**Electric screw actuator for robot spot welding guns**

**Who needs it**
- Gun builders buy it on yearly frame contracts for car body shops. It opens and closes the gun's arm.
- A stopped line is costly, so a spare or repaired unit must run on the old drive settings.

**Targets**
- 500 a year
- Push: 8.5 kN continuous; withstand 20 kN on the rod
- Pull: 5 kN, to free stuck tips
- Stroke: 152 mm between hard stops, at least 130 mm usable; 250 mm/s in mid-stroke
- Side load at the pin: 250 N at any extension; no drive torque on the pin
- Power off: hold 8.5 kN
- Life: 10 million welds, each with 5 mm of closing and 5 mm of opening under full force
- IP65, 5 to 45 °C, weld spatter
- Mass: 20 kg
- Room, retracted: 570 mm long, 190 wide, 190 high
- Greased on the gun; can be set down on its rear end, cables off

**Must fit**
- Gun cheeks 95 mm apart, four M12 screws a side, 32 mm along by 54 mm across
- 20 mm pin in a 24 mm fork, 15° off square to the cheeks, 1.5° of misalignment; cheek ends rounded 20 mm from the pin's centre, slot 34 mm deep beyond it
- With the gun open, the pin is 146 mm ahead of the front screws
- Existing drive in the robot cabinet: 560 V DC bus, two-pole resolver, thermistor, 24 V 1 A brake output
- One power and one signal cable with M23 plugs, arriving on top from the rear

**Cost**
- €2,400 ex works

**Making**
- We machine, grind and assemble. Regular suppliers cast, forge, extrude, mould, bend sheet, heat-treat and coat.

## Design

**What the gun asks of the rod**

The gun closes as the rod extends, so the main load pushes the rod back into the body: 8.5 kN all day and 20 kN at worst. Pull is only 5 kN. The life target means 10 million × 10 mm under force, or 20 million turns of a 5 mm lead screw.

The side load is worst at the front stop. The pin is then 279 mm ahead of the middle of the rod's front bush, and the rear guide is only 64 mm behind it. The rear guide carries 250 × 279 / 64 = 1.1 kN and the bush 1.3 kN.

**Putting the motor round the screw**

A motor behind the screw is the simplest layout. Its winding is 116 mm long, so it would stretch a 493 mm unit to 609 mm. The limit is 570 mm. A motor beside the screw needs its own 135 mm housing plus at least 72 mm for the thrust bearings' boss. That makes 207 mm against 190 mm.

I therefore make the rotor hollow, with a 58 mm bore, and let the nut travel back into it. The screw turns with the rotor's closed rear end. The brake surrounds the thrust bearings' boss, so it adds little length.

**Screw, lead and torque**

A 20 × 5 ball screw is rated at about 15 kN and lasts (15 / 8.5)³ = 5.5 million turns, which is too few. A planetary roller screw of the same size is rated at 74 kN, which gives (74 / 8.5)³ = 660 million.

At 80% efficiency, each newton metre gives 2π × 0.8 / 0.005 = 1.0 kN. Allowing 1 kN for guides and seals, the motor must give 9.5 N m. A frameless motor 115 mm across with a 90 mm stack does so, and peaks at 20 N m. At 3,500 rpm the rod moves at 292 mm/s. A 10 mm lead would need twice the torque and about twice the stack, and 90 mm more length breaks the limit.

This screw runs back under load, so the actuator needs a brake. An 11 N m permanent-magnet brake holds 11 × 2π / 0.005 = 13.8 kN, even without friction.

**The thrust path stays out of the motor's magnets**

Push runs from eye to rod, nut, screw collar, rotor hub and two 7206 angular contact bearings, back to back. From there it enters a steel clamp ring and the bearing carrier. One row takes the push: 0.57 × 8.5 = 4.8 kN against a rating near 20 kN, or about 70 million turns.

Six M6 screws at 12 N m seat the clamp ring with 60 kN. Eight M6 screws at each end of the motor housing carry 2.5 kN apiece at peak. One lock nut on the screw's tail clamps both screw and bearings. At 35 N m it gives about 35 / (0.2 × 0.016) = 11 kN, so the 5 kN pull can't part them. A full hit on the rear bumper gives 16 kN and can, so before release the torque must rise to at least 16 × 0.2 × 16 = 51 N m, with thread and bearing preload checked for it. The front bearing floats against a wave spring, because the rotor grows when warm.

**Keeping the rod straight and the pin free of twist**

The 35 mm rod runs in a lined bush in the nose. At its rear, a split acetal ring slides in a fixed steel tube that reaches into the rotor. The bush sees 1,340 / (35 × 30) = 1.3 MPa.

If the fork held the rod against turning, the pin would take the screw's torque. Two bronze keys take it instead, in slots in the tube: 20 N m / (2 × 26 mm) = 380 N each at peak. The ring has 0.25 mm of play, so the nut follows its screw and isn't forced off line. The price is that a side load leans lightly on the screw until the ring touches.

The eye screws into the rod on an M27 × 1.5 stud, is turned to the pin's 15°, and is locked by a jam nut.

**Stops, grease and air**

Rubber bumpers end the stroke. The drive's limits lie 3 mm inside each, which leaves 146 mm in use. At 1,000 rpm the rotor carries ½ × 0.003 × 105² = 16.5 J; whether a bumper absorbs that in its 3 mm of give must be worked out from its force curve. Full speed carries (3,500 / 1,000)² = 12 times that energy, so the drive must slow down before the last 15 mm.

A moving 35 mm rod pumps 962 mm² × 292 mm/s = 17 l/min of air. A filter breather under the nose passes it, or the pressure would load the rotor's lip seal. Sewn glass-cloth bellows stop spatter, with a brass scraper and a rod seal behind them. With the rod parked 120 mm out, within 6 mm, the grease nipple lines up with a drilling into the nut. The drain plug is taken out meanwhile.

**A body for 500 a year**

The body is a 154 mm round with flats 135 mm apart. The corners hold the tie screws, and the top flat takes sockets, labels and grease nipple. A turned motor housing would start as 7.6 kg of bar and end near 2.1 kg. At 500 a year a private extrusion die in 6063-T6 is cheaper than those chips, and the cost aim decides for it. Casting dies for the shorter pieces would not pay, so nose, front housing, carrier and cover are turned from 6061-T6 slugs, then milled.

Rotor and rod are 42CrMo4, turned, hardened where seals run, and ground. Small rings are turned, and the bumpers are die-cut from sheet. Motor, screw, brake, resolver, bearings, seals, bellows and connectors are bought.

With a solid body and two plates from flange to carrier, the unit would weigh 22.5 kg, or 2.5 kg too much. I therefore do without plates, which saves 2.2 kg. The motor housing's corners are turned down to 138 mm between the threads at its ends, which saves 0.5 kg. Four pockets in the front housing, under the nose's flange and outside its O-ring, save 0.4 kg.

The body stays stiff enough, because nose and guide tube take the side load between them. What bends the rest is its own weight. In a swing at 5 g, the 14 kg behind the flange give 14 × 49 × 0.13 = 89 N m. That adds 0.3 kN to the worst tie screw and bends the housing by about 0.001 mm.

A unit set down on its rear end stands on a 4 mm rim round the cover, which costs 0.1 kg. The rim keeps the sockets 5 mm off the floor, and the unit tips only past about 20°.

**Leads and repeatable settings**

No cable moves. Two M23 elbows sit on top and face the rear. Phase and thermistor leads drop behind the stator, where a laminate guard parts them from the spinning brake armature. Brake and resolver leads have couplers under the rear cover, so either can be replaced without cutting wire.

A pin, pressed in with sealing compound, clocks the stator, and keys clock magnets, screw and resolver. Slots trim the resolver by 15° either way, so every unit can be set to the same commutation angle.

**Order of assembly and service**

The stator drops into the heated housing, then sockets and guard go in. Carrier, bearings, brake and rotor enter from the rear as one cartridge. The front bearing and front housing follow, then nose, guide tube, rod and screw as one group from the front. The tail key, lock nut and resolver go on in plain view before the cover closes. Two of the cover's own screws push it off again. Bellows and eye come last.

**Check against the brief**

- **Push, 8.5 kN:** not shown, since 9.5 N m only just suffices with the assumed efficiency and friction. Thrust and winding temperature are to be tested; a shortfall needs a longer stack.
- **20 kN on the rod:** not fully shown. Clamping screws and rolling contacts aside, the tightest places are the rod's front end face and the screw collar's seat, both near 20,000 / 234 = 85 MPa. At the first, the side load adds about 13 MPa, and the jam nut's preload comes on top; its torque must be set to stay below 42CrMo4's yield, about 650 MPa. At the second, the lock nut at 51 N m adds up to 16,000 / 234 = 68 MPa. Static ratings of screw and bearings must be checked.
- **Pull, 5 kN:** met, below the 11 kN clamp load. The drive must cap its pull, since the motor could give far more.
- **Stroke and speed:** met, with 152 mm between bumpers, 146 mm usable and 292 mm/s in mid-stroke. In the last 15 mm at each end the drive must keep under 1,000 rpm, or 83 mm/s.
- **Side load:** guide pressures are low; wear and the lean on the screw are to be tested.
- **Pin torque:** met by the keys: their play adds 0.3° to the fork's 1.5°, within the eye's 2°. A wear limit must be worked out.
- **Power-off hold:** met, 13.8 kN against 8.5 kN.
- **Life:** met on paper for screw and bearings; seals, bush, guide ring, eye bearing and bellows are to be tested.
- **IP65:** to be tested at rest and moving, since a moving rod draws air through the breather. If water follows, the breather needs a shield.
- **Temperature and spatter:** to be tested.
- **Size:** met at 493 × 135 × 171 mm.
- **Mass:** not shown yet. The estimate is 13.2 kg fixed, 3.7 rotor and 2.6 rod, or 19.5 kg, which leaves 0.5 kg for errors in the estimate. The first unit is to be weighed, and the body lightened if it is over.
- **Gun and drive interfaces:** met. The nose is 95 mm wide, its M12 holes lie at 32 × 54 mm, and the open pin is 146 mm ahead of the front ones. The eye reaches 30 mm into the 34 mm slot and allows 2° before its face reaches the fork, and the brake draws 0.75 A.
- **Greasing, setting down and drive settings:** the first two are met by the layout. Drive settings are not shown: the buyer must be asked whether the old ones suit a 5 mm lead and an 8-pole motor, and cap pull and end speed. Greasing does need the parked position.
- **Cost:** not costed; quotes and machining times must be set against €2,400. The extruded housing, standard bearings and lack of casting tools serve it.

design.py (build123d, millimetres) builds the pieces and their assembly, and ends with product, the parts list, where each made piece names the folder of its shop programs. Its other words: bodies: what moves as one, the first standing still; joins: how the copies of a body hold; joints: a tree, each at 0 in the pose drawn; stops: copies that meet at the end of a range; couples: gears, screws, belts and cables; cables: drawn only; order: each copy with the way it comes from, and how far; show: about six seconds of the product at work; stands: false if it is held, hung or bolted down; mounted: what a wall, door or bench holds; slack: loose by nature, but captive; slings: cloth or cord fast to two bodies; part_of: the larger machine; in_place: wound, tied or threaded where it sits; carries: the load of its use; yearly: how many are made in a year; spec: the ratings, loads, sizes and flows of such a product; turn: leaves its place by turning; drives: what moves each axis; tools: tool points with their payload; unit: two parts of one bought reducer or screw. Part 1 of 3:

FILE: design.py
"""Servo rod actuator for a spot welding gun: a 560 V motor turns a roller screw inside its hollow rotor.

Round pieces are built about their own z axis, which points to the rear, with y up.
A name that ends in _X is a station along the actuator, from the flange's front face.
"""

import math

from build123d import *


# Fits and edges
SLIP = 0.04  # play of a pilot, on the diameter
CLOSE = 0.06  # play of a turned spigot that lines the screw up with its nut (H7/f6)
RUN = 0.1  # play of a sliding guide, or of the cover's spigot (H7/e8)
PRESS = 0.02  # interference
BOND = 0.05  # room for adhesive
EDGE = 0.5  # chamfer on edges
LEAD = 1  # chamfer where a seal, bearing or thread starts

# Metric screws (ISO 4762, clearance holes to ISO 273)
PITCH = {3: 0.5, 4: 0.7, 5: 0.8, 6: 1, 12: 1.75}
TAP_DRILL = {3: 2.5, 4: 3.3, 5: 4.2, 6: 5, 10: 9, 12: 10.2, 16: 14.5}
CLEARANCE = {3: 3.4, 4: 4.5, 5: 5.5, 6: 6.6}
HEAD_D = {3: 5.5, 4: 7, 5: 8.5, 6: 10}
HEX_KEY = {3: 2.5, 4: 3, 5: 4, 6: 5}
COUNTERBORE = {5: 10, 6: 11}

# Body: a circle with four flats, in five lengths
BODY_D, BODY_AF = 154, 135
AXIS_Z = BODY_AF / 2
FLANGE_T = 12
FRONT_L, HOUSING_L, CARRIER_L, COVER_L = 58, 152, 20, 20
FRONT_X = FLANGE_T
HOUSING_X = FRONT_X + FRONT_L
CARRIER_X = HOUSING_X + HOUSING_L
COVER_X = CARRIER_X + CARRIER_L
TIE_PCD, TIE_M, TIE_SINK = 138, 6, 6.5
TIE_ANGLES = [quarter + angle for quarter in (0, 90, 180, 270) for angle in (30, 60)]
DIAGONALS = [45, 135, 225, 315]
WAIST_D, WAIST_FRONT, WAIST_REAR = 138, 20, 118  # the motor housing's corners are turned down between its tie threads
POCKET_PCD, POCKET_W, POCKET_L = 111, 12, 38  # in the front housing, clear of its grease way and dowel
POCKET_ARCS = [(9, 74), (106, 171), (189, 281), (299, 351)]
FLANGE_SCREW_L, FRONT_TAP = 75, 13.5
CARRIER_SCREW_L, REAR_TAP = 25, 13.5
COVER_M, COVER_SCREW_L, COVER_SINK, COVER_TAP = 5, 20, 9.5, 11
COVER_BORE, COVER_FLOOR = 102, 4
COVER_RIM_BORE, COVER_RIM = 110, 4  # the unit can stand on this rim, with its sockets clear of the floor
JACK_PCD, JACK_ANGLES = 124, (18, 198)  # two of the cover's screws, turned into these threads, push it off
SPIGOT_L, RECESS_L = 6.5, 7
NOSE_SPIGOT_D, FRONT_SPIGOT_D, CARRIER_SPIGOT_D, COVER_SPIGOT_D = 90, 112, 116, 110
CORD, GROOVE_DEPTH, GROOVE_W, GROOVE_AT = 2, 1.55, 2.7, 1.6  # O-ring grooves to ISO 3601-2
DOWEL_D, DOWEL_L, DOWEL_DEPTH, DOWEL_PCD = 4, 10, 5.5, 132
DOWEL_TIGHT, DOWEL_FREE = DOWEL_D - 0.02, DOWEL_D + 0.1
DOWEL_ANGLES = {FRONT_X: 290, HOUSING_X: 250, CARRIER_X: 290, COVER_X: 250}  # one dowel clocks each joint

# Nose
NOSE_D, NOSE_AF, NOSE_L = 120, 95, 66
NOSE_BLEND, FLAT_BLEND = 1.5, 3  # where the round and the flats meet the flange
COLLAR_D, COLLAR_L = 70, 19
LIP_H, LIP_W = 1.2, 1.5  # beads that keep the bellows' cuffs on
SNOUT_D, SNOUT_L = 54, 17
COLLAR_X = -NOSE_L - COLLAR_L
SNOUT_X = COLLAR_X - SNOUT_L
MOUNT_M, MOUNT_XS, MOUNT_ROWS, MOUNT_TAP, MOUNT_MOUTH = 12, (-55, -23), 54, 18, 13.5

# Under the nose, a breather passes the 17 l/min that the rod pumps, and a plug lets old grease out
BREATHER_X, BREATHER_M, BREATHER_PITCH, BREATHER_THREAD_L, BREATHER_TAP = -16, 16, 1.5, 8, 10.5
BREATHER_AF, BREATHER_H, BREATHER_ROOM_D = 19, 7, 28
DRAIN_X, DRAIN_M, DRAIN_PITCH, DRAIN_L, DRAIN_TAP, DRAIN_SINK = -43, 10, 1, 8, 12, 1  # screw plug DIN 906
AIR_WAY_D, AIR_WAY_PCD, AIR_WAY_ANGLE = 6, 68, 135  # from the shaft seal to the breather

# Stroke and stops; both bumpers sit on the frame, with room to bulge
# The drive's limits lie 3 mm inside them, and in the last 15 mm it keeps under the 1000 rpm that they can stop
STROKE, POSE = 152, 3
BUMPER_D, BUMPER_BORE, BUMPER_T, BUMPER_GIVE = 47, 37, 6, 3  # 90 Shore A, 16 kN at full give
BUMPER_SEAT_D, BUMPER_SEAT = 47.5, 1
STOP_RING_M, STOP_RING_PITCH, STOP_RING_L, STOP_RING_BORE, STOP_RING_HEAD = 52, 1, 7.5, 29, 1.5  # it closes the guide tube
STOP_RING_RELIEF, STOP_RING_PIN_PCD, STOP_RING_PIN_DEPTH, STOP_RING_GAP = 1.5, 40, 4, 1.5
FLOOR_X = 182  # closed end of the rotor's bore
STOP_RING_X = FLOOR_X - STOP_RING_GAP - STOP_RING_L
REAR_STOP_X = STOP_RING_X + BUMPER_SEAT

# Roller screw 20 x 5 and its nut
SCREW_D, SCREW_LEAD, SCREW_L = 20, 5, 232
SCREW_COLLAR_D, SCREW_COLLAR_L = 26, 4
TAIL_D, TAIL_M, TAIL_PITCH, STUB_D, HOLD_AF, HOLD_DEPTH = 17, 16, 1.5, 12, 6, 8
NUT_D, NUT_L, NUT_BORE, NUT_END, ROLLERS = 42, 55, 33.3, 3, 9
TIP_D, TIP_L, TIP_VENT_D, TIP_VENT_PCD, TIP_VENTS = 24.6, 10, 2.5, 19, 4
CLIP_T, CLIP_GROOVE_D, CLIP_GROOVE_W, STUB_END = 1, 11.5, 1.1, 3  # circlips DIN 471

# Parallel keys: width, height, length, and the depths of their keyways in shaft and hub
KEY_W, KEY_H, KEY_L, KEY_SINK, KEY_RISE = 5, 5, 10, 3, 2.3  # DIN 6885-1, in the brake
LOW_KEY_H, LOW_KEY_L, LOW_KEY_SINK, LOW_KEY_RISE = 3, 32, 1.9, 1.2  # DIN 6885-3, in the magnets and the screw's tail
SMALL_KEY_W, SMALL_KEY_SINK, SMALL_KEY_RISE = 2, 1.2, 1  # DIN 6885-1, in the resolver

# Rod
ROD_D, ROD_BORE, ROD_AIR_D = 35, 25, 2.5
ROD_AF, ROD_FLAT_L, ROD_RAMP_ANGLE = 32, 12, 20  # a spanner holds the rod here against the jam nut; the ramps let the seal pass
ROD_BEVEL_L = 4  # the rod's end meets the seal's open lips with this lead-in, at the ramps' angle
ROD_RAMP_SLOPE = math.tan(math.radians(ROD_RAMP_ANGLE))
BELL_D, BELL_WALL = 49, 5
NUT_RING_M, NUT_RING_PITCH, NUT_RING_L, NUT_RING_BORE, NUT_RING_RELIEF = 44, 1, 6, 32, 2.5
RING_PIN_D, NUT_RING_PIN_PCD = 3, 37.5
BELL_END_X = REAR_STOP_X - BUMPER_T - POSE
NUT_X = BELL_END_X - NUT_RING_L - NUT_L
BELL_X = NUT_X - BELL_WALL
GUIDE_RING_AT, GUIDE_RING_W, GUIDE_RING_BORE = 26, 24, 46.5  # from the nut's front
GUIDE_RING_PLAY = 0.25  # more than that of the three spigots and the pilot together, so the nut follows its screw
GUIDE_KEY_AT, GUIDE_KEY_L, GUIDE_KEY_W, GUIDE_KEY_H, GUIDE_KEY_R = 42, 17, 6, 9, 18.5
GUIDE_FOOT_L, GUIDE_FOOT_W, GUIDE_FOOT_H, GUIDE_JACK_M = 18, 9, 5.5, 3  # wider than the slot, so the tube holds the key in
GUIDE_KEY_PRESS, GUIDE_KEY_PLAY = 0.04, 0.3  # tight in the rod; freer in the tube than the ring, so they take torque only
LUBE_D, LUBE_PORT_D = 4, 8
ROD_TAP, ROD_TAP_BORE = 33, 37

# Eye, with a spherical plain bearing GEM 20 ES; it is turned to meet the gun's pin, and a jam nut (DIN 439 B) locks it
EYE_X, EYE_ROLL = -201, 15
EYE_D, EYE_T, EYE_H, EYE_R, EYE_L = 52, 22, 46, 30, 64
EYE_FLAT_L, EYE_RAMP_ANGLE, EYE_BLEND = 28, 40, 12
CUFF_D, CUFF_L = 48, 17
STUD_M, FINE_PITCH, RELIEF_W, STUD_IN = 27, 1.5, 3, 28
JAM_NUT_AF, JAM_NUT_T = 41, 13.5
STUD_L = RELIEF_W + JAM_NUT_T + STUD_IN
PIN_D, BALL_OD, BALL_W, BALL_SPHERE, BALL_NECK, RACE_W, BALL_TILT = 20, 35, 24, 29, 24, 12, 6
BALL_SEAT_D = BALL_OD - PRESS  # N7; the bearing's race and both shields are pressed into it
SHIELD_D, SHIELD_T, SHIELD_BORE, SHIELD_PRESS = 44, 1, 28, 0.05
STUD_X = EYE_X + EYE_L
ROD_X = STUD_X + RELIEF_W + JAM_NUT_T

# Guidance and seals in the nose
FRONT_STOP_X = BELL_X + POSE - STROKE - BUMPER_T
BUSH_D, BUSH_L, BUSH_LIP, BUSH_LIP_D = 39, 30, 1, 36
ROD_SEAL_D, ROD_SEAL_W, ROD_SEAL_ROOM = 45, 7, 8
SCRAPER_D, SCRAPER_T, SCRAPER_LIP, SCRAPER_LIP_D = 47, 2, 1.5, 36.6
BORE_CLIP_T, BORE_CLIP_WALL, BORE_CLIP_GROOVE_D, BORE_CLIP_GROOVE_W = 1.75, 4, 49.5, 1.85  # a spiral ring without lugs, in a groove to DIN 472
ROD_SEAL_X = FRONT_STOP_X - BUSH_L - BUSH_LIP - ROD_SEAL_ROOM
BORE_CLIP_X = ROD_SEAL_X - SCRAPER_T - BORE_CLIP_GROOVE_W
TUBE_X, TUBE_D, TUBE_BORE, TUBE_PILOT, TUBE_PILOT_D, TUBE_WAY_D = -15, 56, 50, 8, 62, 56.2
TUBE_FLANGE_D, TUBE_FLANGE_T, TUBE_PCD, TUBE_M, TUBE_SCREW_L, TUBE_TAP = 85, 5, 74, 5, 16, 12.5
TUBE_ANGLES = [60 * k for k in range(6)]
TUBE_L = STOP_RING_X + STOP_RING_L - STOP_RING_HEAD - TUBE_X
TUBE_THREAD_L, TUBE_RELIEF = 6.5, 2
SLOT_FRONT_X, SLOT_REAR_X = TUBE_X + TUBE_FLANGE_T + EDGE, NUT_X + GUIDE_KEY_AT + GUIDE_FOOT_L / 2 + POSE + BUMPER_GIVE + 1
SLOT_X, SLOT_L = (SLOT_FRONT_X + SLOT_REAR_X) / 2, SLOT_REAR_X - SLOT_FRONT_X
SLOT_MOUTH_D, SLOT_MOUTH_PCD, SLOT_MOUTH_L = 8, 51, 17  # the keys pass under the flange here, so the tube slides on and off

# Motor; a pin and three keys clock stator, magnets, screw and resolver alike in every unit
STATOR_X, STATOR_D, STATOR_BORE, STATOR_YOKE, STACK_L, SLOTS = 79, 115, 81, 7.5, 90, 12
STATOR_SHRINK = 0.15  # the housing goes on at 150 C; in use it grows 0.1 more than the stator, and stays tight
STATOR_PIN_X, STATOR_PIN_L, STATOR_GROOVE = 159, 12, 2.3  # pressed in with sealing compound
FRONT_TURNS_D, REAR_TURNS_D, WINDING_BORE, WINDING_L = 102, 110, 84, 13
MAGNET_D, SLEEVE_D, MAGNET_OVER, POLES = 79.6, 73, 2, 8
ROTOR_X, ROTOR_D, ROTOR_BORE, ROTOR_HUB_T = 31, 69, 58, 8
ROTOR_COLLAR_D, ROTOR_COLLAR_L, BRAKE_SEAT_D, ABUTMENT_D = 72, 5, 70, 40
ROTOR_COLLAR_X = STATOR_X + STACK_L + MAGNET_OVER
BRAKE_SEAT_X = ROTOR_COLLAR_X + ROTOR_COLLAR_L
ROTOR_END_X = FLOOR_X + ROTOR_HUB_T

# Front bearing 61813 with C3 clearance, its spring and its seal
FRONT_BEARING_BORE, FRONT_BEARING_D, FRONT_BEARING_W = 65, 85, 10
FRONT_SEAT_D = FRONT_BEARING_BORE + PRESS / 2  # k5, so the thin ring keeps its clearance on the warm rotor
FRONT_SEAL_BORE, FRONT_SEAL_D, FRONT_SEAL_W, SEAL_STEP_D, SEAL_STEP = 64, 80, 8, 76, 2  # the bearing passes clear of the seal's track
WAVE_D, WAVE_BORE, WAVE_T, WAVE_H, WAVES = 84.5, 79, 1.1, 3, 4
WAVE_X = ROTOR_X + FRONT_SEAL_W
FRONT_BEARING_X = WAVE_X + WAVE_H
FRONT_ROOM_X, FRONT_ROOM_D = 56, 105

# Sealed thrust bearings 7206, back to back
THRUST_X, THRUST_BORE, THRUST_D, THRUST_W = 195, 30, 62, 16
BOSS_D, BOSS_LIP, BOSS_LIP_D = 72, 4, 52
SHIM_BORE, SHIM_T = 50, 0.5  # DIN 988; picked so that the seated clamp ring nips the outer rings by 0.05, of which heat takes 0.03
THRUST_END_X = THRUST_X + 2 * THRUST_W
JOURNAL_END_X = THRUST_END_X - 1
CLAMP_X = THRUST_END_X + SHIM_T
CLAMP_D, CLAMP_T, CLAMP_FLAT = 90, 9, 41  # the leads pass over the flat
CLAMP_PCD, CLAMP_M, CLAMP_SCREW_L, CLAMP_TAP = 78, 6, 20, 13  # class 12.9 at 12 N m: 60 kN, three times the peak thrust
CLAMP_ANGLES = [60 * k for k in range(6)]
CLAMP_SEAT_X = COVER_X - RECESS_L
CLAMP_NOSE_L = CLAMP_SEAT_X - CLAMP_X
CLAMP_L = CLAMP_NOSE_L + CLAMP_T
LOCK_NUT_D, LOCK_NUT_L, LOCK_PIN_D, LOCK_PIN_PCD, LOCK_PIN_DEPTH = 40, 10, 4, 29, 5  # tightened to 35 N m
LOCK_SCREW_PCD, LOCK_SCREW_L = 24, 10  # two set screws lock the nut against the rotor's end

# Brake and resolver
BRAKE_D, ARMATURE_T, ARMATURE_L, ARMATURE_HUB_D = 96, 4, 13, 80
BRAKE_GAP = 0.3  # the armature can slide 1 mm from the magnet; it is set on a feeler gauge and locked by its set screws
ARMATURE_X = ROTOR_END_X - ARMATURE_L
BRAKE_FLANGE_D, BRAKE_FLANGE_T, BRAKE_PCD, BRAKE_M, BRAKE_SCREW_L, BRAKE_TAP = 113, 3, 105, 4, 10, 8.5
GRUB_M, GRUB_L, GRUB_AT, GRUB_ANGLES = 4, 5, 4.5, (120, 240)  # set screws in the armature's hub
BRAKE_FOOT_X = CARRIER_X - SPIGOT_L
RESOLVER_X, RESOLVER_D, RESOLVER_L, RESOLVER_ROTOR_D, RESOLVER_ROTOR_L = 238, 52, 14, 30, 12
RESOLVER_FLANGE_D, RESOLVER_FLANGE_T, RESOLVER_PCD, RESOLVER_M, RESOLVER_SCREW_L, RESOLVER_TAP = 67, 2, 59.5, 3, 6, 5
RESOLVER_ANGLES, RESOLVER_TRIM = [30, 150, 270], 15  # degrees either way
RESOLVER_FOOT_X = CLAMP_X + CLAMP_L

# Leads: a guard keeps them off the brake's armature, and those of the rotor cartridge are plugged under the cover
GUARD_BORE, GUARD_D, GUARD_L, GUARD_FLANGE_AT, GUARD_FLANGE_T, GUARD_NOTCH_D = 98, 101, 25, 4, 5, 14.5
GUARD_X = STATOR_X + STACK_L + WINDING_L
CABLE_WAY_D, CABLE_WAY_PCD, WINDOW_L, WINDOW_ANGLES, BRAKE_WAY_ANGLE = 10, 98, 20, (73, 107), -8
EARTH_R, EARTH_SCREW_L, EARTH_TAG_T = 46, 8, 0.8
COUPLER_R, COUPLER_L, COUPLER_H, COUPLER_WALL, PLUG_L = 43, 12, 6, 1, 8
BRAKE_COUPLER_ANGLE, BRAKE_COUPLER_W, RESOLVER_COUPLER_ANGLE, RESOLVER_COUPLER_W = 30, 9, 150, 12
PEG_D, PEG_L, PEG_R, PEG_PITCH, PEG_PRESS = 3, 5, 41, 7, 0.06
OVER_BRAKE_R, HARNESS_R, PLUG_ENTRY_R = 51.5, 47.5, 45.5  # where the leads run
PLUG_X = RESOLVER_FOOT_X + COUPLER_H / 2

# M23 elbow receptacles
SOCKET_X, SOCKET_Y = 204, 14.5
SOCKET_FLANGE, SOCKET_FLANGE_T, SOCKET_PITCH = 25.7, 2.5, 19.8
SOCKET_M, SOCKET_SCREW_L, SOCKET_TAP, SOCKET_HOLE = 3, 8, 6.3, 16
SOCKET_D, SOCKET_NECK_H, SOCKET_AXIS_H, SOCKET_THREAD, SOCKET_THREAD_L = 25, 9, 22, 23, 12
POWER_SOCKET_L, SIGNAL_SOCKET_L = 47, 53
SOCKET_BORE, CONTACT_AT = 19, 20
SOCKET_RING_BORE, SOCKET_CORD, SOCKET_GROOVE_DEPTH, SOCKET_GROOVE_W = 19, 1.5, 1.15, 2.1  # the flange's O-ring

# Angled grease nipple with a head to DIN 71412, and the labels
NIPPLE_X, NIPPLE_M, NIPPLE_PITCH, NIPPLE_TAP, NIPPLE_TURN = 22, 10, 1, 8, 195
GREASE_WAY_D = 5
GREASING_STROKE = 120  # parked here, within 6 mm, the guide ring's port joins the nipple to the nut; the drain plug is out meanwhile
LUBE_AT = NIPPLE_X + GREASING_STROKE - NUT_X
LABEL_T = 0.2
CODE_LABEL_X, CODE_LABEL_L, CODE_LABEL_W = 74, 14, 30
RATING_LABEL_L, RATING_LABEL_W = 69, 20

# Bellows and worm-drive clamps (SAE J1508 type F)
BELLOWS_D, BELLOWS_BORE, CLOTH, SEAM = 80, 56, 0.8, 3
FOLDS = 20  # they are still slack at the front stop
STITCH_PCD, STITCH_D = 72, 0.8
BAND_T, REAR_BAND_W, FRONT_BAND_W = 0.7, 14.3, 12.7
REAR_BAND_X, FRONT_BAND_X = -75, -146.5
REAR_WORM_ANGLE, REAR_TAIL_ANGLE, REAR_BAND_SLOTS = 214, 46, 16
FRONT_WORM_ANGLE, FRONT_TAIL_ANGLE, FRONT_BAND_SLOTS = 118, 52, 26
WORM_D, WORM_L, WORM_HEAD_AF, WORM_HEAD_L, BAND_SLOT_PITCH = 11, 17, 8, 6, 2.6

UP = (Align.CENTER, Align.CENTER, Align.MIN)
DOWN = (Align.CENTER, Align.CENTER, Align.MAX)


# ---------------------------------------------------------------- shared features

def chamfered(outside, bore):
    """Two lists of (diameter, z) or (diameter, z, chamfer), both from front to rear, as (radius, z) with the chamfers drawn."""
    loop = outside + bore[::-1]
    drawn = []
    for before, (d, z, *cut), after in zip(loop[-1:] + loop, loop, loop[1:] + loop[:1]):
        corner = Vector(d / 2, z)
        points = [corner + (Vector(p[0] / 2, p[1]) - corner).normalized() * cut[0] for p in (before, after)] if cut else [corner]
        drawn.append([(p.X, p.Y) for p in points])
    return sum(drawn[:len(outside)], []), sum(drawn[len(outside):], [])[::-1]


def half_section(outside, bore):
    """The sketch that a turned piece is revolved from."""
    outer, inner = chamfered(outside, bore)
    with BuildSketch(Plane.XZ) as section:
        with BuildLine():
            Polyline(*outer, *inner[::-1], close=True)
        make_face()
    return section.sketch


def ring(d, bore, front, rear, outer_edge=0, inner_edge=0):
    """Outside and bore of a plain ring."""
    wall = lambda size, edge: [(size, z, edge) if edge else (size, z) for z in (front, rear)]
    return wall(d, outer_edge), wall(bore, inner_edge)


def spigot(d, face, way, play=CLOSE):
    """A spigot with its O-ring groove, standing forward (-1) or rearward (1) of a face."""
    outer, root = d - play, d - 2 * GROOVE_DEPTH
    near, far = face + way * GROOVE_AT, face + way * (GROOVE_AT + GROOVE_W)
    return [(outer, face), (outer, near), (root, near), (root, far), (outer, far), (outer, face + way * SPIGOT_L, EDGE)][::way]


def thread_root(d, pitch):
    """Diameter of the relief groove behind an outside thread (DIN 76)."""
    return d - 1.6 * pitch


def around(pcd, angles):
    return [(pcd / 2 * math.cos(math.radians(a)), pcd / 2 * math.sin(math.radians(a))) for a in angles]


def on_face(z, way, points):
    """Places at (x, y) on a face that looks forward (-1) or rearward (1)."""
    return [Plane((x, y, z), z_dir=(0, 0, way)).location for x, y in points]


def on_flanks(width, stations, rows):
    """Places in two rows on both side flats."""
    return [Plane((side * width / 2, row * rows / 2, z), z_dir=(side, 0, 0)).location for side in (1, -1) for z in stations for row in (1, -1)]


def on_top(points):
    """Places at (x, z) on the top flat."""
    return [Plane((x, BODY_AF / 2, z), z_dir=(0, 1, 0)).location for x, z in points]


def on_round(d, z, side=1):
    """A place on top of (1) or under (-1) a diameter."""
    return Plane((0, side * d / 2, z), z_dir=(0, side, 0)).location


def blind_hole(d, depth):
    Cylinder(d / 2, depth, align=DOWN, mode=Mode.SUBTRACT)


def drilled_depth(depth, pitch):
    return depth + 2 * pitch


def tapped_hole(m, depth, pitch=None):
    blind_hole(m, depth)
    blind_hole(TAP_DRILL[m], drilled_depth(depth, pitch or PITCH[m]))


def counterbored_hole(m, sink, depth):
    blind_hole(COUNTERBORE[m], sink)
    blind_hole(CLEARANCE[m], depth)


def dowel_hole(joint, z, way, d):
    with Locations(*on_face(z, way, [DOWEL_POINTS[joint]])):
        blind_hole(d, DOWEL_DEPTH)
        if d == DOWEL_TIGHT:  # reamed
            blind_hole(DOWEL_D - 0.2, DOWEL_DEPTH + 1)


def four_flats():
    Box(BODY_AF, BODY_AF, 4 * HOUSING_L, mode=Mode.INTERSECT)


def keyway(plane, length, width, depth):
    """A round-ended pocket that rises from its floor on the plane."""
    with BuildPart() as pocket:
        with BuildSketch(plane):
            SlotOverall(length, width)
        extrude(amount=depth)
    return pocket.part


def hub_keyway(radius, width, length):
    """A keyway through a bore, out to a radius."""
    Box(radius, width, length, align=(Align.MIN, Align.CENTER, Align.MIN), mode=Mode.SUBTRACT)


def side_plane(radius, z, side=1):
    return Plane((side * radius, 0, z), x_dir=(0, 0, 1), z_dir=(side, 0, 0))


TIE_POINTS = around(TIE_PCD, TIE_ANGLES)
COVER_POINTS = around(TIE_PCD, DIAGONALS)
JACK_POINTS = around(JACK_PCD, JACK_ANGLES)
DOWEL_POINTS = dict(zip(DOWEL_ANGLES, around(DOWEL_PCD, DOWEL_ANGLES.values())))
TUBE_POINTS = around(TUBE_PCD, TUBE_ANGLES)
CLAMP_POINTS = around(CLAMP_PCD, CLAMP_ANGLES)
BRAKE_POINTS = around(BRAKE_PCD, DIAGONALS)
EARTH_POINT = [(0, EARTH_R)]
AIR_WAY_POINT = around(AIR_WAY_PCD, [AIR_WAY_ANGLE])
BRAKE_WAY_POINT = around(CABLE_WAY_PCD, [BRAKE_WAY_ANGLE])
WINDOW_POINTS = around(CABLE_WAY_PCD, WINDOW_ANGLES)
PEG_POINTS = [tuple(Vector(PEG_R, side * PEG_PITCH / 2).rotate(Axis.Z, angle))[:2] for angle in (BRAKE_COUPLER_ANGLE, RESOLVER_COUPLER_ANGLE) for side in (1, -1)]
RESOLVER_POINTS = around(RESOLVER_PCD, RESOLVER_ANGLES)
SOCKET_CORNERS = [(u * SOCKET_PITCH / 2, v * SOCKET_PITCH / 2) for u in (1, -1) for v in (1, -1)]
SOCKET_POINTS = [(side * SOCKET_Y, SOCKET_X - HOUSING_X) for side in (1, -1)]
SOCKET_SCREW_POINTS = [(x + u, z + v) for x, z in SOCKET_POINTS for u, v in SOCKET_CORNERS]


# ---------------------------------------------------------------- made pieces: the body

BREATHER_PLACE = on_round(NOSE_D - 2 * BREATHER_H, BREATHER_X, -1)
DRAIN_PLACE, DRAIN_DEPTH = on_round(NOSE_D, DRAIN_X, -1), (NOSE_D - TUBE_PILOT_D) / 2 + 1


def nose_profile():
    bush_x, lip = FRONT_STOP_X - BUSH_L, COLLAR_D + 2 * LIP_H
    clip_end = BORE_CLIP_X + BORE_CLIP_GROOVE_W
    outside = [(SNOUT_D, SNOUT_X, EDGE), (SNOUT_D, COLLAR_X), (lip, COLLAR_X, EDGE), (lip, COLLAR_X + LIP_W), (COLLAR_D, COLLAR_X + LIP_W),
               (COLLAR_D, -NOSE_L), (NOSE_D, -NOSE_L, EDGE), (NOSE_D, 0), (BODY_D, 0, EDGE), (BODY_D, FLANGE_T)]
    bore = [(SCRAPER_D, SNOUT_X, EDGE), (SCRAPER_D, BORE_CLIP_X), (BORE_CLIP_GROOVE_D, BORE_CLIP_X), (BORE_CLIP_GROOVE_D, clip_end), (SCRAPER_D, clip_end),
            (SCRAPER_D, ROD_SEAL_X), (ROD_SEAL_D, ROD_SEAL_X, 0.3), (ROD_SEAL_D, bush_x - BUSH_LIP), (BUSH_LIP_D, bush_x - BUSH_LIP), (BUSH_LIP_D, bush_x), (BUSH_D, bush_x),
            (BUSH_D, FRONT_STOP_X, EDGE), (BUMPER_SEAT_D, FRONT_STOP_X), (BUMPER_SEAT_D, FRONT_STOP_X + BUMPER_SEAT, 0.3),
            (TUBE_PILOT_D, FRONT_STOP_X + BUMPER_SEAT), (TUBE_PILOT_D, TUBE_X, LEAD), (NOSE_SPIGOT_D, TUBE_X), (NOSE_SPIGOT_D, FLANGE_T, LEAD)]
    return outside, bore


def make_nose():
    with BuildPart() as nose:
        revolve(half_section(*nose_profile()), Axis.Z)
        fillet(nose.edges().filter_by(GeomType.CIRCLE).filter_by_position(Axis.Z, 0, 0).sort_by(SortBy.RADIUS)[0], NOSE_BLEND)
        four_flats()
        with BuildSketch(Plane.XZ) as flats:  # mounting flats
            with Locations((NOSE_AF / 2, 0)):
                Rectangle(NOSE_D / 2, NOSE_L, align=(Align.MIN, Align.MAX))
            fillet(flats.vertices().group_by(Axis.X)[0].sort_by(Axis.Y)[-1], FLAT_BLEND)
            mirror(about=Plane.YZ)
        extrude(amount=NOSE_D / 2, both=True, mode=Mode.SUBTRACT)
        with Locations(*on_face(0, -1, TIE_POINTS)):
            counterbored_hole(TIE_M, TIE_SINK, FLANGE_T)
        with Locations(*on_flanks(NOSE_AF, MOUNT_XS, MOUNT_ROWS)):
            tapped_hole(MOUNT_M, MOUNT_TAP)
            Cone(MOUNT_M / 2 - LEAD, MOUNT_MOUTH / 2, (MOUNT_MOUTH - MOUNT_M) / 2 + LEAD, align=DOWN, mode=Mode.SUBTRACT)
        with Locations(*on_face(TUBE_X, 1, TUBE_POINTS)):
            tapped_hole(TUBE_M, TUBE_TAP)
        with Locations(BREATHER_PLACE):
            Cylinder(BREATHER_ROOM_D / 2, BREATHER_H, align=UP, mode=Mode.SUBTRACT)
            tapped_hole(BREATHER_M, BREATHER_TAP, BREATHER_PITCH)
        with Locations(DRAIN_PLACE):
            tapped_hole(DRAIN_M, DRAIN_TAP, DRAIN_PITCH)
            blind_hole(TAP_DRILL[DRAIN_M], DRAIN_DEPTH)
        dowel_hole(FRONT_X, FLANGE_T, 1, DOWEL_FREE)
    return nose.part


def front_housing_profile():
    seal, shoulder, room = ROTOR_X - FRONT_X, WAVE_X - FRONT_X, FRONT_ROOM_X - FRONT_X
    outside = [*spigot(NOSE_SPIGOT_D, 0, -1), (BODY_D, 0), (BODY_D, FRONT_L), *spigot(FRONT_SPIGOT_D, FRONT_L, 1)]
    bore = [(TUBE_WAY_D, -SPIGOT_L, LEAD), (TUBE_WAY_D, seal - SEAL_STEP, EDGE), (SEAL_STEP_D, seal - SEAL_STEP), (SEAL_STEP_D, seal),
            (FRONT_SEAL_D, seal), (FRONT_SEAL_D, shoulder, EDGE), (FRONT_BEARING_D + SLIP / 2, shoulder),
            (FRONT_BEARING_D + SLIP / 2, room, LEAD), (FRONT_ROOM_D, room), (FRONT_ROOM_D, FRONT_L + SPIGOT_L, EDGE)]
    return outside, bore


def make_front_housing():
    with BuildPart() as housing:
        revolve(half_section(*front_housing_profile()), Axis.Z)
        four_flats()
        with Locations(*on_face(0, -1, TIE_POINTS)):
            blind_hole(CLEARANCE[TIE_M], FRONT_L)
        with BuildSketch():  # pockets that the nose's flange covers
            for start, end in POCKET_ARCS:
                SlotArc(Edge.make_circle(POCKET_PCD / 2, start_angle=start, end_angle=end), POCKET_W)
        extrude(amount=POCKET_L, mode=Mode.SUBTRACT)
        with Locations(*on_top([(0, NIPPLE_X - FRONT_X)])):
            tapped_hole(NIPPLE_M, NIPPLE_TAP, NIPPLE_PITCH)
            blind_hole(GREASE_WAY_D, BODY_AF / 2)
        with Locations(*on_face(-SPIGOT_L, -1, AIR_WAY_POINT)):
            blind_hole(AIR_WAY_D, FRONT_L)
        dowel_hole(FRONT_X, 0, -1, DOWEL_TIGHT)
        dowel_hole(HOUSING_X, FRONT_L, 1, DOWEL_FREE)
    return housing.part


STATOR_PIN_PLACE = side_plane(BODY_AF / 2, STATOR_PIN_X - HOUSING_X).location


def motor_housing_profile():
    shoulder = STATOR_X - HOUSING_X
    seat_end = shoulder + STACK_L
    bore = [(FRONT_SPIGOT_D, 0, LEAD), (FRONT_SPIGOT_D, shoulder, 0.3), (STATOR_D - STATOR_SHRINK, shoulder), (STATOR_D - STATOR_SHRINK, seat_end),
            (CARRIER_SPIGOT_D, seat_end + 2), (CARRIER_SPIGOT_D, HOUSING_L, LEAD)]
    outside = [(BODY_D, 0), (BODY_D, WAIST_FRONT), (WAIST_D, WAIST_FRONT), (WAIST_D, WAIST_REAR), (BODY_D, WAIST_REAR), (BODY_D, HOUSING_L)]
    return outside, bore


def make_motor_housing():
    with BuildPart() as housing:
        revolve(half_section(*motor_housing_profile()), Axis.Z)
        four_flats()
        with Locations(*on_face(0, -1, TIE_POINTS)):
            tapped_hole(TIE_M, FRONT_TAP)
        with Locations(*on_face(HOUSING_L, 1, TIE_POINTS)):
            tapped_hole(TIE_M, REAR_TAP)
        with Locations(*on_top(SOCKET_POINTS)):
            blind_hole(SOCKET_HOLE, BODY_AF / 4)
        with Locations(STATOR_PIN_PLACE):
            blind_hole(DOWEL_TIGHT, STATOR_PIN_L)
        with Locations(*on_top(SOCKET_SCREW_POINTS)):
            tapped_hole(SOCKET_M, SOCKET_TAP)
        dowel_hole(HOUSING_X, 0, -1, DOWEL_TIGHT)
        dowel_hole(CARRIER_X, HOUSING_L, 1, DOWEL_TIGHT)
    return housing.part


def bearing_carrier_profile():
    seat, floor = THRUST_X - CARRIER_X, CARRIER_L - RECESS_L
    outside = [(BOSS_D - SLIP, seat - BOSS_LIP, EDGE), (BOSS_D - SLIP, -SPIGOT_L), *spigot(CARRIER_SPIGOT_D, 0, -1), (BODY_D, 0), (BODY_D, CARRIER_L)]
    bore = [(BOSS_LIP_D, seat - BOSS_LIP, EDGE), (BOSS_LIP_D, seat), (THRUST_D, seat), (THRUST_D, floor, LEAD), (COVER_SPIGOT_D, floor), (COVER_SPIGOT_D, CARRIER_L, LEAD)]
    return outside, bore


def make_bearing_carrier():
    floor = CARRIER_L - RECESS_L
    with BuildPart() as carrier:
        revolve(half_section(*bearing_carrier_profile()), Axis.Z)
        four_flats()
        with Locations(*on_face(CARRIER_L, 1, TIE_POINTS)):
            counterbored_hole(TIE_M, TIE_SINK, CARRIER_L)
        with Locations(*on_face(CARRIER_L, 1, COVER_POINTS)):
            tapped_hole(COVER_M, COVER_TAP)
        with Locations(*on_face(floor, 1, CLAMP_POINTS)):
            tapped_hole(CLAMP_M, CLAMP_TAP)
        with BuildSketch(Plane.XY.offset(floor)):  # the plugs pass through these
            for point, angle in zip(WINDOW_POINTS, WINDOW_ANGLES):
                with Locations(point):
                    SlotOverall(WINDOW_L, CABLE_WAY_D, rotation=angle + 90)
            with Locations(*BRAKE_WAY_POINT):
                Circle(CABLE_WAY_D / 2)
        extrude(amount=-floor - SPIGOT_L, mode=Mode.SUBTRACT)
        with Locations(*on_face(-SPIGOT_L, -1, BRAKE_POINTS), *on_face(floor, 1, EARTH_POINT)):
            tapped_hole(BRAKE_M, BRAKE_TAP)
        dowel_hole(CARRIER_X, 0, -1, DOWEL_FREE)
        dowel_hole(COVER_X, CARRIER_L, 1, DOWEL_TIGHT)
    return carrier.part


def rear_cover_profile():
    back = COVER_L - COVER_RIM
    floor = back - COVER_FLOOR
    outside = [*spigot(COVER_SPIGOT_D, 0, -1, RUN), (BODY_D, 0), (BODY_D, COVER_L, EDGE)]
    return outside, [(COVER_BORE, -SPIGOT_L, EDGE), (COVER_BORE, floor), (0, floor), (0, back), (COVER_RIM_BORE, back), (COVER_RIM_BORE, COVER_L, EDGE)]


def make_rear_cover():
    with BuildPart() as cover:
        revolve(half_section(*rear_cover_profile()), Axis.Z)
        four_flats()
        with Locations(*on_face(COVER_L, 1, COVER_POINTS)):
            counterbored_hole(COVER_M, COVER_SINK, COVER_L)
        with Locations(*on_face(COVER_L, 1, JACK_POINTS)):
            blind_hole(COUNTERBORE[COVER_M], COVER_SINK)
            blind_hole(COVER_M, COVER_L)
        dowel_hole(COVER_X, 0, -1, DOWEL_FREE)
    return cover.part


# ---------------------------------------------------------------- made pieces: rotor and thrust bearing

BRAKE_KEY_X, MAGNET_KEY_X = (ARMATURE_X + ROTOR_END_X) / 2, STATOR_X + STACK_L / 2
TRACK_L = FRONT_SEAL_W + 1


def rotor_profile():
    at = lambda x: x - ROTOR_X
    shoulder = at(FRONT_BEARING_X + FRONT_BEARING_W)
    outside = [(FRONT_SEAL_BORE, 0, LEAD), (FRONT_SEAL_BORE, TRACK_L), (FRONT_SEAT_D, at(FRONT_BEARING_X)), (FRONT_SEAT_D, shoulder),
               (ROTOR_D - BOND, shoulder, 0.3), (ROTOR_D - BOND, at(ROTOR_COLLAR_X)), (ROTOR_COLLAR_D, at(ROTOR_COLLAR_X)), (ROTOR_COLLAR_D, at(BRAKE_SEAT_X)),
               (BRAKE_SEAT_D - SLIP / 2, at(BRAKE_SEAT_X)), (BRAKE_SEAT_D - SLIP / 2, at(ROTOR_END_X), EDGE), (ABUTMENT_D, at(ROTOR_END_X)), (ABUTMENT_D, at(THRUST_X), EDGE),
               (THRUST_BORE + PRESS / 2, at(THRUST_X)), (THRUST_BORE + PRESS / 2, at(JOURNAL_END_X), LEAD)]
    bore = [(ROTOR_BORE, 0, EDGE), (ROTOR_BORE, at(FLOOR_X)), (TAIL_D, at(FLOOR_X), EDGE), (TAIL_D, at(JOURNAL_END_X), EDGE)]
    return outside, bore


def make_rotor():
    with BuildPart() as rotor:
        revolve(half_section(*rotor_profile()), Axis.Z)
        with Locations((0, 0, FLOOR_X - ROTOR_X)):  # for the screw's tail
            hub_keyway(TAIL_D / 2 + LOW_KEY_RISE, KEY_W + SLIP, JOURNAL_END_X - FLOOR_X)
        add(keyway(side_plane(BRAKE_SEAT_D / 2 - KEY_SINK, BRAKE_KEY_X - ROTOR_X), KEY_L, KEY_W, KEY_H), mode=Mode.SUBTRACT)
        add(keyway(side_plane(ROTOR_D / 2 - LOW_KEY_SINK, MAGNET_KEY_X - ROTOR_X), LOW_KEY_L, KEY_W, LOW_KEY_H), mode=Mode.SUBTRACT)
    return rotor.part


LOCK_PIN_POINTS = around(LOCK_PIN_PCD, [0, 180])
LOCK_SCREW_POINTS = around(LOCK_SCREW_PCD, [90, 270])


def lock_nut_profile():
    return ring(LOCK_NUT_D, TAIL_M, 0, LOCK_NUT_L, LEAD)


def make_lock_nut():
    with BuildPart() as nut:
        revolve(half_section(*lock_nut_profile()), Axis.Z)
        with Locations(*on_face(LOCK_NUT_L, 1, LOCK_PIN_POINTS)):  # for a pin spanner
            blind_hole(LOCK_PIN_D, LOCK_PIN_DEPTH)
        with Locations(*on_face(LOCK_NUT_L, 1, LOCK_SCREW_POINTS)):
            blind_hole(GRUB_M, LOCK_NUT_L)
    return nut.part


def clamp_ring_profile():
    outside = [(THRUST_D - CLOSE, 0, EDGE), (THRUST_D - CLOSE, CLAMP_NOSE_L), (CLAMP_D, CLAMP_NOSE_L, EDGE), (CLAMP_D, CLAMP_L, EDGE)]
    return outside, [(RESOLVER_D, 0, EDGE), (RESOLVER_D, CLAMP_L, EDGE)]


def make_clamp_ring():
    with BuildPart() as clamp:
        revolve(half_section(*clamp_ring_profile()), Axis.Z)
        split(bisect_by=Plane((0, CLAMP_FLAT, 0), z_dir=(0, 1, 0)), keep=Keep.BOTTOM)
        with Locations(*on_face(CLAMP_L, 1, CLAMP_POINTS)):
            blind_hole(CLEARANCE[CLAMP_M], CLAMP_L)
        with Locations(*on_face(CLAMP_L, 1, RESOLVER_POINTS)):
            tapped_hole(RESOLVER_M, RESOLVER_TAP)
        with Locations(*on_face(CLAMP_L, 1, PEG_POINTS)):
            blind_hole(PEG_D, PEG_L + 1)
    return clamp.part


LEAD_R, LEAD_STUB = 53, 1  # where the winding's leads leave the potting
LEAD_ANGLES = [math.degrees(math.acos(side * SOCKET_Y / LEAD_R)) for side in (1, -1)]
GUARD_NOTCH_POINTS = around(CARRIER_SPIGOT_D, LEAD_ANGLES)


def lead_guard_profile():
    flange, rear = CARRIER_SPIGOT_D - RUN, GUARD_FLANGE_AT + GUARD_FLANGE_T
    outside = [(GUARD_D, 0, 0.3), (GUARD_D, GUARD_FLANGE_AT), (flange, GUARD_FLANGE_AT, EDGE), (flange, rear, EDGE), (GUARD_D, rear), (GUARD_D, GUARD_L, 0.3)]
    return outside, [(GUARD_BORE, 0), (GUARD_BORE, GUARD_L, EDGE)]


def make_lead_guard():
    with BuildPart() as guard:
        revolve(half_section(*lead_guard_profile()), Axis.Z)
        with Locations(*on_face(GUARD_L, 1, GUARD_NOTCH_POINTS)):  # these hold the winding's leads against the housing
            blind_hole(GUARD_NOTCH_D, GUARD_L)
    return guard.part


TIP_VENT_POINTS = around(TIP_VENT_PCD, [360 * k / TIP_VENTS for k in range(TIP_VENTS)])


def tip_bush_profile():
    return ring(TIP_D, STUB_D + RUN, 0, TIP_L, EDGE, EDGE)


def make_tip_bush():
    with BuildPart() as bush:
        revolve(half_section(*tip_bush_profile()), Axis.Z)
        with Locations(*on_face(TIP_L, 1, TIP_VENT_POINTS)):  # air passes here as the rod moves
            blind_hole(TIP_VENT_D, TIP_L)
    return bush.part


def make_bumper():
    with BuildPart() as bumper:
        Cylinder(BUMPER_D / 2, BUMPER_T, align=UP)
        Hole(BUMPER_BORE / 2)
    return bumper.part


# ---------------------------------------------------------------- made pieces: rod and its guide

def rod_profile():
    at = lambda x: x - ROD_X
    groove, relief = at(NUT_X + GUIDE_RING_AT), at(NUT_X + NUT_L - NUT_RING_RELIEF)
    core, end = STUD_M - FINE_PITCH, at(BELL_END_X)
    outside = [(ROD_D - SLIP - 2 * ROD_BEVEL_L * ROD_RAMP_SLOPE, 0), (ROD_D - SLIP, ROD_BEVEL_L),
               (ROD_D - SLIP, at(BELL_X)), (BELL_D, at(BELL_X), EDGE), (BELL_D, groove), (GUIDE_RING_BORE, groove),
               (GUIDE_RING_BORE, groove + GUIDE_RING_W), (BELL_D, groove + GUIDE_RING_W), (BELL_D, end, EDGE)]
    bore = [(STUD_M, 0), (STUD_M, ROD_TAP), (core, ROD_TAP), (core, ROD_TAP_BORE), (ROD_BORE, ROD_TAP_BORE), (ROD_BORE, at(NUT_X), LEAD),
            (NUT_D, at(NUT_X)), (NUT_D, relief), (NUT_RING_M + 0.4, relief), (NUT_RING_M + 0.4, relief + 2), (NUT_RING_M, relief + 2), (NUT_RING_M, end)]
    return outside, bore


LUBE_PLACE = on_round(BELL_D, NUT_X + LUBE_AT - ROD_X)
ROD_AIR_PLACE = on_round(ROD_D, BELL_X - ROD_AIR_D - ROD_X)
ROD_RAMP_R = ROD_D / 2 + LEAD
ROD_RAMP_END = ROD_FLAT_L + (ROD_RAMP_R - ROD_AF / 2) / ROD_RAMP_SLOPE


def make_rod():
    with BuildPart() as rod:
        revolve(half_section(*rod_profile()), Axis.Z)
        for side in (1, -1):  # windows for the guide keys
            add(keyway(side_plane(GUIDE_KEY_R, NUT_X + GUIDE_KEY_AT - ROD_X, side), GUIDE_FOOT_L, GUIDE_FOOT_W, GUIDE_KEY_H), mode=Mode.SUBTRACT)
        with BuildSketch(Plane.XZ):  # spanner flats
            Polygon((ROD_AF / 2, 0), (ROD_RAMP_R, 0), (ROD_RAMP_R, ROD_RAMP_END), (ROD_AF / 2, ROD_FLAT_L), align=None)
            mirror(about=Plane.YZ)
        extrude(amount=ROD_D / 2, both=True, mode=Mode.SUBTRACT)
        with Locations(LUBE_PLACE):
            blind_hole(LUBE_D, BELL_D / 2)
        with Locations(ROD_AIR_PLACE):  # vents the rod's bore
            blind_hole(ROD_AIR_D, ROD_D / 2)
    return rod.part


NUT_RING_PIN_POINTS = around(NUT_RING_PIN_PCD, [90, 270])


def nut_ring_profile():
    return ring(NUT_RING_M, NUT_RING_BORE, 0, NUT_RING_L, EDGE, EDGE)


def make_nut_ring():
    with BuildPart() as nut_ring:
        revolve(half_section(*nut_ring_profile()), Axis.Z)
        with Locations(*on_face(NUT_RING_L, 1, NUT_RING_PIN_POINTS)):  # for a pin spanner
            blind_hole(RING_PIN_D, NUT_RING_L)
    return nut_ring.part


SLOT_MOUTH_POINTS = around(SLOT_MOUTH_PCD, [0, 180])
TUBE_GREASE_PLACE = on_round(TUBE_D, NIPPLE_X - TUBE_X)

def guide_tube_profile():
    pilot, thread_at = TUBE_PILOT_D - SLIP, TUBE_L - TUBE_THREAD_L
    outside = [(pilot, -TUBE_PILOT, EDGE), (pilot, 0), (TUBE_FLANGE_D, 0, EDGE), (TUBE_FLANGE_D, TUBE_FLANGE_T, EDGE), (TUBE_D, TUBE_FLANGE_T), (TUBE_D, TUBE_L, EDGE)]
    bore = [(TUBE_BORE, -TUBE_PILOT, LEAD), (TUBE_BORE, thread_at - TUBE_RELIEF), (STOP_RING_M + 0.4, thread_at - TUBE_RELIEF), (STOP_RING_M + 0.4, thread_at),
            (STOP_RING_M, thread_at), (STOP_RING_M, TUBE_L)]
    return outside, bore


def make_guide_tube():
    with BuildPart() as tube:
        revolve(half_section(*guide_tube_profile()), Axis.Z)
        for side in (1, -1):  # the keys' slots take the screw's torque
            add(keyway(side_plane(GUIDE_KEY_R, SLOT_X - TUBE_X, side), SLOT_L, GUIDE_KEY_W + GUIDE_KEY_PLAY, TUBE_D / 4), mode=Mode.SUBTRACT)
        with Locations(*on_face(-TUBE_PILOT, -1, SLOT_MOUTH_POINTS)):
            blind_hole(SLOT_MOUTH_D, SLOT_MOUTH_L)
        with Locations(*on_face(0, -1, TUBE_POINTS)):
            blind_hole(CLEARANCE[TUBE_M], TUBE_FLANGE_T)
        with Locations(TUBE_GREASE_PLACE):
            blind_hole(GREASE_WAY_D, TUBE_D / 2)
    return tube.part


STOP_RING_PIN_POINTS = around(STOP_RING_PIN_PCD, [90, 270])
STOP_RING_THREAD_L = STOP_RING_L - STOP_RING_HEAD - STOP_RING_RELIEF


def stop_ring_profile():
    root, head, neck = thread_root(STOP_RING_M, STOP_RING_PITCH), TUBE_D - 2 * RUN, STOP_RING_L - STOP_RING_HEAD
    outside = [(STOP_RING_M, 0, EDGE), (STOP_RING_M, STOP_RING_THREAD_L), (root, STOP_RING_THREAD_L), (root, neck), (head, neck), (head, STOP_RING_L, EDGE)]
    return outside, [(BUMPER_SEAT_D, 0, 0.3), (BUMPER_SEAT_D, BUMPER_SEAT), (STOP_RING_BORE, BUMPER_SEAT, EDGE), (STOP_RING_BORE, STOP_RING_L, EDGE)]


def make_stop_ring():
    with BuildPart() as stop:
        revolve(half_section(*stop_ring_profile()), Axis.Z)
        with Locations(*on_face(STOP_RING_L, 1, STOP_RING_PIN_POINTS)):  # for a pin spanner
            blind_hole(RING_PIN_D, STOP_RING_PIN_DEPTH)
    return stop.part


GUIDE_RING_L, GUIDE_RING_GAP = GUIDE_RING_W - 2 * RUN, GUIDE_FOOT_W + 4 * RUN
GUIDE_NOTCH_AT = GUIDE_KEY_AT - GUIDE_FOOT_L / 2 - GUIDE_RING_AT - 3 * RUN
LUBE_PORT_AT = LUBE_AT - GUIDE_RING_AT - RUN


def guide_ring_profile():
    return ring(TUBE_BORE - GUIDE_RING_PLAY, GUIDE_RING_BORE, 0, GUIDE_RING_L, EDGE)


def make_guide_ring():
    """It springs open at one key and is notched for the other, so its grease port stays on top."""
    with BuildPart() as guide:
        revolve(half_section(*guide_ring_profile()), Axis.Z)
        Box(TUBE_BORE, GUIDE_RING_GAP, GUIDE_RING_L, align=(Align.MAX, Align.CENTER, Align.MIN), mode=Mode.SUBTRACT)
        add(keyway(side_plane(GUIDE_KEY_R, GUIDE_NOTCH_AT + GUIDE_RING_L / 2), GUIDE_RING_L, GUIDE_RING_GAP, GUIDE_KEY_H), mode=Mode.SUBTRACT)
        with Locations(on_round(TUBE_BORE, LUBE_PORT_AT)):
            blind_hole(LUBE_PORT_D, TUBE_BORE / 2)
    return guide.part


def make_guide_key():
    with BuildPart() as key:
        with BuildSketch():
            SlotOverall(GUIDE_FOOT_L, GUIDE_FOOT_W + GUIDE_KEY_PRESS)
        extrude(amount=GUIDE_FOOT_H)
        chamfer(key.edges().group_by(Axis.Z)[0], EDGE)
        with BuildSketch(Plane.XY.offset(GUIDE_FOOT_H)):
            SlotOverall(GUIDE_KEY_L, GUIDE_KEY_W)
        extrude(amount=GUIDE_KEY_H - GUIDE_FOOT_H)
        Hole(GUIDE_JACK_M / 2)  # a screw in this thread lifts a worn key out
    return key.part


def scraper_profile():
    bore = ROD_D + RUN / 2
    outside = [(bore + 0.6, -SCRAPER_LIP), (SCRAPER_LIP_D, 0), (SCRAPER_D - RUN, 0), (SCRAPER_D - RUN, SCRAPER_T, EDGE)]
    return outside, [(bore, -SCRAPER_LIP), (bore, SCRAPER_T, EDGE)]


def make_scraper():
    with BuildPart() as scraper:
        revolve(half_section(*scraper_profile()), Axis.Z)
    return scraper.part


# ---------------------------------------------------------------- made pieces: the eye

EYE_RAMP_END = EYE_FLAT_L + (EYE_D - EYE_T) / 2 / math.tan(math.radians(EYE_RAMP_ANGLE))


def eye_profile():
    root, shoulder, lip = thread_root(STUD_M, FINE_PITCH), EYE_L - CUFF_L, CUFF_D + 2 * LIP_H
    outside = [(EYE_D, -EYE_R - LEAD), (EYE_D, shoulder, EDGE), (CUFF_D, shoulder), (CUFF_D, EYE_L - LIP_W), (lip, EYE_L - LIP_W),
               (lip, EYE_L, EDGE), (root, EYE_L), (root, EYE_L + RELIEF_W), (STUD_M, EYE_L + RELIEF_W), (STUD_M, EYE_L + STUD_L, LEAD)]
    return outside, [(0, -EYE_R - LEAD), (0, EYE_L + STUD_L)]


def eye_flats(plane, across):
    """Two flats that run out into the shank."""
    with BuildSketch(plane) as flats:
        Polygon((across / 2, -EYE_D), (EYE_D, -EYE_D), (EYE_D, EYE_RAMP_END), (EYE_D / 2, EYE_RAMP_END), (across / 2, EYE_FLAT_L), align=None)
        fillet(flats.vertices().group_by(Axis.X)[0].sort_by(Axis.Y)[-1], EYE_BLEND)
        mirror(about=Plane.YZ)
    return flats.sketch


def make_eye():
    with BuildPart() as eye:
        revolve(half_section(*eye_profile()), Axis.Z)
        with BuildSketch(Plane.XZ):  # the ball end
            Rectangle(EYE_D, EYE_D, align=(Align.MIN, Align.MAX))
            Circle(EYE_R, mode=Mode.SUBTRACT)
        revolve(axis=Axis.Z, mode=Mode.SUBTRACT)
        extrude(eye_flats(Plane.XZ, EYE_T), amount=EYE_D, both=True, mode=Mode.SUBTRACT)
        extrude(eye_flats(Plane.YZ, EYE_H), amount=EYE_D, both=True, mode=Mode.SUBTRACT)
        with Locations(*[side_plane(EYE_T / 2, 0, side).location for side in (1, -1)]):
            blind_hole(SHIELD_D + 2 * RUN, SHIELD_T)
            blind_hole(BALL_SEAT_D, EYE_T)
    return eye.part


def eye_shield_profile():
    depth = (EYE_T - RACE_W) / 2
    outside = [(SHIELD_D, 0), (SHIELD_D, SHIELD_T), (BALL_SEAT_D + SHIELD_PRESS, SHIELD_T), (BALL_SEAT_D + SHIELD_PRESS, depth, EDGE)]
    return outside, [(SHIELD_BORE, 0, EDGE), (SHIELD_BORE, depth, LEAD)]


def make_eye_shield():
    with BuildPart() as shield:
        revolve(half_section(*eye_shield_profile()), Axis.Z)
    return shield.part


# ---------------------------------------------------------------- bought pieces: drive

def make_stator_stack():
    with BuildPart() as stack:
        with BuildSketch():
            Circle(STATOR_D / 2)
            Circle(STATOR_BORE / 2, mode=Mode.SUBTRACT)
            add(stator_slots(), mode=Mode.SUBTRACT)
            with PolarLocations(STATOR_BORE / 2, SLOTS, start_angle=180 / SLOTS):
                Rectangle(5, 2.5, mode=Mode.SUBTRACT)  # slot mouths
            with Locations((STATOR_D / 2, 0)):  # for the pin, behind the first tooth
                Rectangle(2 * STATOR_GROOVE, DOWEL_FREE, mode=Mode.SUBTRACT)
        extrude(amount=STACK_L)
    return stack.part


def stator_slots():
    inner, outer = WINDING_BORE / 2 + 0.5, STATOR_D / 2 - STATOR_YOKE
    with BuildSketch() as slots:
        with PolarLocations(0, SLOTS, start_angle=180 / SLOTS):
            Polygon((inner, -5.5), (outer, -7.5), (outer, 7.5), (inner, 5.5), align=None)
    return slots.sketch


PHASE_D, THIN_D, RESOLVER_CABLE_D, LEAD_STEP = 2.2, 1.2, 3, 2.8  # LEAD_STEP: degrees from lead to lead
PHASE_POINTS = around(2 * LEAD_R, [LEAD_ANGLES[0] + k * LEAD_STEP for k in (1, 0, -1)])
THERMISTOR_POINTS = around(2 * LEAD_R, [LEAD_ANGLES[1] + k * LEAD_STEP for k in (1, -1)])


def make_stator_winding():
    with BuildPart() as winding:
        extrude(stator_slots(), amount=STACK_L)
        for d, front in ((FRONT_TURNS_D, -WINDING_L), (REAR_TURNS_D, STACK_L)):  # potted end turns
            revolve(half_section(*ring(d, WINDING_BORE, front, front + WINDING_L, 0.3, 0.3)), Axis.Z)
        for points, d in ((PHASE_POINTS, PHASE_D), (THERMISTOR_POINTS, THIN_D)):
            with Locations(*on_face(STACK_L + WINDING_L, 1, points)):
                Cylinder(d / 2, LEAD_STUB, align=UP)
    return winding.part


def make_rotor_magnets():
    length = STACK_L + 2 * MAGNET_OVER
    with BuildPart() as magnets:
        with BuildSketch():
            Circle(MAGNET_D / 2)
            with PolarLocations(MAGNET_D / 2, POLES, start_angle=180 / POLES):
                Rectangle(MAGNET_D - SLEEVE_D, 4, mode=Mode.SUBTRACT)  # between the magnet rows
        extrude(amount=length)
        Hole(ROTOR_D / 2)
        chamfer(magnets.edges().filter_by(GeomType.CIRCLE).filter_by(lambda e: e.radius < SLEEVE_D / 2), EDGE)
        hub_keyway(ROTOR_D / 2 + LOW_KEY_RISE, KEY_W + SLIP, length)  # under a north pole
    return magnets.part


TAIL_THREAD_AT, TAIL_END = JOURNAL_END_X - FLOOR_X, RESOLVER_X - FLOOR_X
TAIL_KEY_R, RESOLVER_KEY_R = TAIL_D / 2 - LOW_KEY_SINK, STUB_D / 2 - SMALL_KEY_SINK
